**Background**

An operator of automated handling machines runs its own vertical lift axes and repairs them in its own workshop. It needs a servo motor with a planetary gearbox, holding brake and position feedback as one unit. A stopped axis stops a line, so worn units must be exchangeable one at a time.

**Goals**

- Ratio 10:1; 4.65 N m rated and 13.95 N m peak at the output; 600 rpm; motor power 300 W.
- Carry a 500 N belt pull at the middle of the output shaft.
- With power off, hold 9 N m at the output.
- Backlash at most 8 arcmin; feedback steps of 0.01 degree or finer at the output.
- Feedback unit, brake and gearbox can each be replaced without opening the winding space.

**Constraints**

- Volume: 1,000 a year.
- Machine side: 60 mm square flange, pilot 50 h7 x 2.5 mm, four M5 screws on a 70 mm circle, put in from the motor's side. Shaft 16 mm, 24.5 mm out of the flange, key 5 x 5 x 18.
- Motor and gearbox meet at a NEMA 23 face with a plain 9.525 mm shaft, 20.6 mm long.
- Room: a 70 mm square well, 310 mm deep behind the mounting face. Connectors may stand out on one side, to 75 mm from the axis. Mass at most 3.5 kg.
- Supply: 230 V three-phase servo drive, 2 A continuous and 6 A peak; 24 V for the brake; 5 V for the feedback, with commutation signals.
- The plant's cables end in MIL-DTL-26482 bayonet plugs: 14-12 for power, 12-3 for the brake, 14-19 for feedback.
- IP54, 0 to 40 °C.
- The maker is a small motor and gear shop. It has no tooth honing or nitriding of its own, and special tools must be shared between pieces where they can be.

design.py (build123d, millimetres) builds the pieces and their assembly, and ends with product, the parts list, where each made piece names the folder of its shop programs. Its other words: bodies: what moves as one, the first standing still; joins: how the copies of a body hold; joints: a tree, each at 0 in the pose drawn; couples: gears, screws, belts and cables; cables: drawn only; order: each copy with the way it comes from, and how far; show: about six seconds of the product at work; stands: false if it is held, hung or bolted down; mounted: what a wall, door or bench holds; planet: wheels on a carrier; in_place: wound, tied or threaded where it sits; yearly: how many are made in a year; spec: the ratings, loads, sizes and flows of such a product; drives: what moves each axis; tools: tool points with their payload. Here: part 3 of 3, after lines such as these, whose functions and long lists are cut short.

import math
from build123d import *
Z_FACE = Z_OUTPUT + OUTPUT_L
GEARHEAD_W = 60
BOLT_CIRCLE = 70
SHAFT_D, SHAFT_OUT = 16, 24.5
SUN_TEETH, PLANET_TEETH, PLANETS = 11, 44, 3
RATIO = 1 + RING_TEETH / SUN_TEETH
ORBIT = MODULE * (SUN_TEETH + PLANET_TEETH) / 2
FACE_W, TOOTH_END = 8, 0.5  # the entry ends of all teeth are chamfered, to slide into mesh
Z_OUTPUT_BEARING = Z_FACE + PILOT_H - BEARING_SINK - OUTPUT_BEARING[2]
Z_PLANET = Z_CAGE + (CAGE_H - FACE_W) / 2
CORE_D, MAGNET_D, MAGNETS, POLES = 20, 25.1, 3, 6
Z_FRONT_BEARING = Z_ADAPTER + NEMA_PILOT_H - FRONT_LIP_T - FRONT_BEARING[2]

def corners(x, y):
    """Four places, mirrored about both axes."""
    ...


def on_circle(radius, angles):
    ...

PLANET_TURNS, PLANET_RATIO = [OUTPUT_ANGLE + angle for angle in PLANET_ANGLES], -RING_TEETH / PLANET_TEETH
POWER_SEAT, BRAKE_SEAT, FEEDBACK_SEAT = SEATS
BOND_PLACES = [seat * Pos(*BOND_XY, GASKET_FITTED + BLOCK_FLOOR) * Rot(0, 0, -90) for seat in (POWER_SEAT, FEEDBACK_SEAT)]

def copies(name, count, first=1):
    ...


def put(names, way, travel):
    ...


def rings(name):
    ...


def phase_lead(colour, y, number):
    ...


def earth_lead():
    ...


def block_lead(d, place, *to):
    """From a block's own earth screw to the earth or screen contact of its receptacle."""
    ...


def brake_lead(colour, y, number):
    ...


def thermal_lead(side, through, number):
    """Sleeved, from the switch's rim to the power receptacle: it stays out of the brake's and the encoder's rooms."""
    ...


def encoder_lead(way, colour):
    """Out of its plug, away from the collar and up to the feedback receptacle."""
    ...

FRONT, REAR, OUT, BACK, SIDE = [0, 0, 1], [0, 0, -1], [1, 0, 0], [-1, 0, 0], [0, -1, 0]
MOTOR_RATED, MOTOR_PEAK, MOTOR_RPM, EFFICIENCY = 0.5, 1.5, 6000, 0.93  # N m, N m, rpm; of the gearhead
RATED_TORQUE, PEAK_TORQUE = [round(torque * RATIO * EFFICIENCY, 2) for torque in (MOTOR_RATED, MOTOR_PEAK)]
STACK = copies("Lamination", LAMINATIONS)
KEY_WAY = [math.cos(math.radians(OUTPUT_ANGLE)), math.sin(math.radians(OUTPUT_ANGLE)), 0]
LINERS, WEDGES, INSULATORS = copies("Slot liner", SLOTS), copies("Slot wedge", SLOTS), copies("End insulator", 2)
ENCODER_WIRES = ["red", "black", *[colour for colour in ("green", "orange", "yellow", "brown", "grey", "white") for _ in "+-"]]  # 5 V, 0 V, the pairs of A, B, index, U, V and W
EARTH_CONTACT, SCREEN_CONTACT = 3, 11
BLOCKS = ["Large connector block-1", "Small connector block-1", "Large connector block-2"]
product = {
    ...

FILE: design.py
    "joints": [
        {"name": "output", "type": "hinge", "on": "housing", "moves": "output", "at": [0, 0, Z_OUTPUT_BEARING], "axis": FRONT},
        {"name": "rotor", "type": "hinge", "on": "housing", "moves": "rotor", "at": [0, 0, Z_FRONT_BEARING], "axis": FRONT},
        *[{"name": f"planet {k}", "type": "hinge", "on": "output", "moves": f"planet {k}", "at": [x, y, Z_PLANET + FACE_W / 2], "axis": FRONT} for k, (x, y) in enumerate(on_circle(ORBIT, PLANET_TURNS), 1)],
    ],
    "couples": [
        {"follows": "rotor", "drive": "output", "ratio": RATIO, "between": ["Sun gear-1", "Planet-1"], "planet": True},
        *[{"follows": f"planet {k}", "drive": "output", "ratio": PLANET_RATIO, "between": [f"Planet-{k}", "Ring gear-1"], "planet": True} for k in range(1, PLANETS + 1)],
    ],
    "drives": [{"joint": "output", "by": ["Winding-1", "Ring magnet-2"], "rated": RATED_TORQUE, "peak": PEAK_TORQUE, "speed": 6 * MOTOR_RPM / RATIO, "brake": True}],
    "tools": [{"on": "Output shaft-1", "at": [0, 0, Z_FACE + SHAFT_OUT], "payload_kg": 5}],
    # Supplies, all from the drive's cabinet, which also holds the stop circuit:
    #   power receptacle: three phases of a 230 V servo drive, 2 A rated and 6 A peak, on 0.5 mm2 leads to the winding; the thermal switch, to the drive's isolated 24 V input
    #     its earth contact takes two leads, to screws of their own in the rear plate and in the block; serrated washers bond the shell to the block's bare threads
    #   brake receptacle: 24 V 0.3 A from the drive's brake output, switched and suppressed there, to the brake coil
    #   feedback receptacle: 5 V 0.15 A to the encoder; A, B, index, U, V and W back to the drive as pairs; the screen to the block
    # No lead passes from one section into the next. Each is threaded through its lead hole, then soldered into its cup of the keyed receptacle and sleeved
    # The leads are 40 longer than drawn, to be threaded before a housing is slid home and to lift the cover and pull the plug; that slack lies in the blocks
    "cables": [
        phase_lead("brown", -2, 2), phase_lead("black", 0, 1), phase_lead("grey", 2, 0), earth_lead(), block_lead(1.5, BOND_PLACES[0], POWER_SEAT, 12, EARTH_CONTACT),
        thermal_lead(-1, (0.6, -2.9), 4), thermal_lead(1, (2.1, -2.3), 5),
        brake_lead("red", -1.9, 1), brake_lead("black", 1.9, 2),
        *[encoder_lead(way, colour) for way, colour in enumerate(ENCODER_WIRES)], block_lead(1.3, BOND_PLACES[1], FEEDBACK_SEAT, 19, SCREEN_CONTACT),
    ],
    "order": [
        {"group": "stator", "steps": [
            {"put": [STACK[0]]},
            *[put(sheet, FRONT, 5) for sheet in STACK[1:]],  # in the die, one a stroke
            put(LINERS, FRONT, 80),
            put(INSULATORS[0], REAR, 5),
            put(INSULATORS[1], FRONT, 5),
            {"put": ["Winding-1"], "in_place": "wound"},
            put(WEDGES, FRONT, 85),
            put("Thermal switch-1", REAR, 10),
        ]},
        {"group": "rotor", "steps": [
            {"put": ["Rotor shaft-1"]},
            *[put(ring, FRONT, 120) for ring in copies("Ring magnet", MAGNETS)],
            {"group": "front plate", "steps": [
                {"put": ["Motor flange-1"]},
                put(rings("Front bearing"), REAR, 20),
                put("Front bearing circlip-1", REAR, 10),
                put("Section seal-1", REAR, 10),
            ]},
            put("@front plate", FRONT, 40),
            put("Rotor circlip-1", FRONT, 25),
            put(rings("Rear bearing"), REAR, 80),
        ]},
        {"group": "rear plate", "steps": [
            {"put": ["Rear plate-1"]},
            put(copies("Long roll pin", 2), FRONT, 20),
            put("Section seal-2", FRONT, 10),
            put("Section seal-3", REAR, 10),
            put("Wave washer-1", FRONT, 15),
            put("Earth terminal-1", FRONT, 10),
            put("Earth lock washer-1", FRONT, 10),
            put("Earth screw-1", FRONT, 15),
        ]},
        {"group": "encoder plate", "steps": [{"put": ["Encoder plate-1"]}, put("Section seal-4", FRONT, 10), put("Section seal-5", REAR, 10)]},
        *[{"group": f"planet {k}", "steps": [{"put": [f"Planet-{k}"]}, put([f"Needle cup-{k}", f"Needle cage-{k}"], FRONT, 15)]} for k in range(1, PLANETS + 1)],
        {"group": "carrier", "steps": [
            {"put": ["Output shaft-1"]},
            # The washers cling to the greased planet and go into its window with it
            *[put(part, [x, y, 0], 25) for k, (x, y) in enumerate(on_circle(1, PLANET_TURNS), 1) for part in ([f"Thrust washer-{k}", f"Thrust washer-{k + PLANETS}"], f"@planet {k}")],
            put(copies("Planet pin", PLANETS), REAR, 30),
            put("Output shim-1", REAR, 10),
            put(rings("Carrier bearing"), REAR, 10),
            put("Bearing spacer-1", FRONT, 45),
            put([*rings("Output bearing"), "Output bearing seal-1", "Output bearing snap ring-1"], FRONT, 40),
        ]},
        {"group": "input stage", "steps": [
            {"put": ["Input housing-1"]},
            put(rings("Hub bearing"), FRONT, 25),
            put("Hub bearing circlip-1", FRONT, 20),
            {"group": "hub", "steps": [{"put": ["Clamp hub-1"]}, put("Sun gear-1", FRONT, 15), put("Clamp sleeve-1", REAR, 15)]},
            put("@hub", REAR, 45),
            put("Hub circlip-1", FRONT, 30),
            put("Gear chamber seal-1", FRONT, 10),
        ]},
        {"group": "gearhead", "steps": [
            {"put": ["Output housing-1"]},
            put(copies("Roll pin", 2), REAR, 30),
            put("Ring gear-1", REAR, 25),
            put("@carrier", REAR, 70),
            put("@input stage", REAR, 30),
            put(copies("Case screw", 4), REAR, 25),
            put("Motor adapter-1", REAR, 30),
            *[{"put": [screw], "path": [[0, 0, 25], [12 * x, 12 * y, 0]]} for screw, (x, y) in zip(copies("Corner screw", 4), corners(1, 1))],
        ]},
        {"put": ["Motor body-1"]},
        put("Stator pin-1", OUT, 10),
        put("@stator", FRONT, 100),
        put(copies("Roll pin", 2, 3), FRONT, 10),
        put("@rotor", FRONT, 190),
        put("@rear plate", REAR, 80),
        put(copies("Tie screw", 4), FRONT, 130),
        put("Brake key-1", OUT, 10),
        put(["Brake body-1", "Brake coil-1", "Brake armature-1", *copies("Brake spring", 6), "Brake disc-1"], REAR, 65),
        put(copies("Brake screw", 3), REAR, 30),
        put("Brake circlip-1", REAR, 50),
        put("Brake housing-1", REAR, 70),
        put(copies("Roll pin", 2, 5), REAR, 10),
        put("@encoder plate", REAR, 40),
        put(["Encoder body-1", "Encoder hub-1", "Encoder flex mount-1"], REAR, 25),
        put(copies("Encoder screw", 2), REAR, 25),
        put("Encoder plug-1", REAR, 10),
        put("Set screw-1", BACK, 10),  # tightened as the encoder is timed
        put("Set screw-2", SIDE, 10),
        put("Rear cover-1", REAR, 30),
        put(copies("Cover screw", 4), REAR, 60),
        put(copies("Block gasket", 3), OUT, 10),
        put(BLOCKS, OUT, 10),
        put(copies("Block screw", 6), OUT, 30),
        put(copies("Lead grommet", 3), OUT, 35),
        put(copies("Block terminal", 2), OUT, 25),
        put(copies("Earth lock washer", 2, 2), OUT, 25),
        put(copies("Earth screw", 2, 2), OUT, 30),
        put([*copies("Large flange gasket", 2), "Small flange gasket-1"], OUT, 10),
        put(["Power receptacle-1", "Brake receptacle-1", "Feedback receptacle-1"], OUT, 15),
        put(copies("Serrated washer", 4), OUT, 15),
        put(copies("Receptacle screw", 12), OUT, 20),
        put("@gearhead", FRONT, 30),
        put(copies("Lock washer", 4), REAR, 10),
        put(copies("Motor screw", 4), REAR, 25),
        put("Clamp screw-1", SIDE, 45),
        put("Access plug-1", SIDE, 15),
        put("Output key-1", KEY_WAY, 10),
        put("Nameplate-1", BACK, 5),
        put("Serial label-1", SIDE, 5),
    ],
    "show": [
        {"move": {"output": 180}, "seconds": 1.5},
        {"move": {"output": 270}, "seconds": 1},
        {"move": {"output": 720}, "seconds": 1.5, "steady": True},
        {"move": {"output": 0}, "seconds": 2},
    ],
    "stands": False,
    "mounted": ["Output housing-1"],
    "spec": {
        "grams": 3080, "volts": 230, "watts": 300, "ip": 54,
        "size": [None, GEARHEAD_W, Z_FACE + SHAFT_OUT],
        "mates": [["Output housing-1", f"PCD {BOLT_CIRCLE}"], ["Motor flange-1", "NEMA 23"]],
        "loads": [{"joint": "output", "newton_metres": PEAK_TORQUE}, {"on": "Output shaft-1", "newtons": 500, "way": OUT, "at": [0, 0, Z_FACE + SHAFT_OUT / 2]}],
    },
}
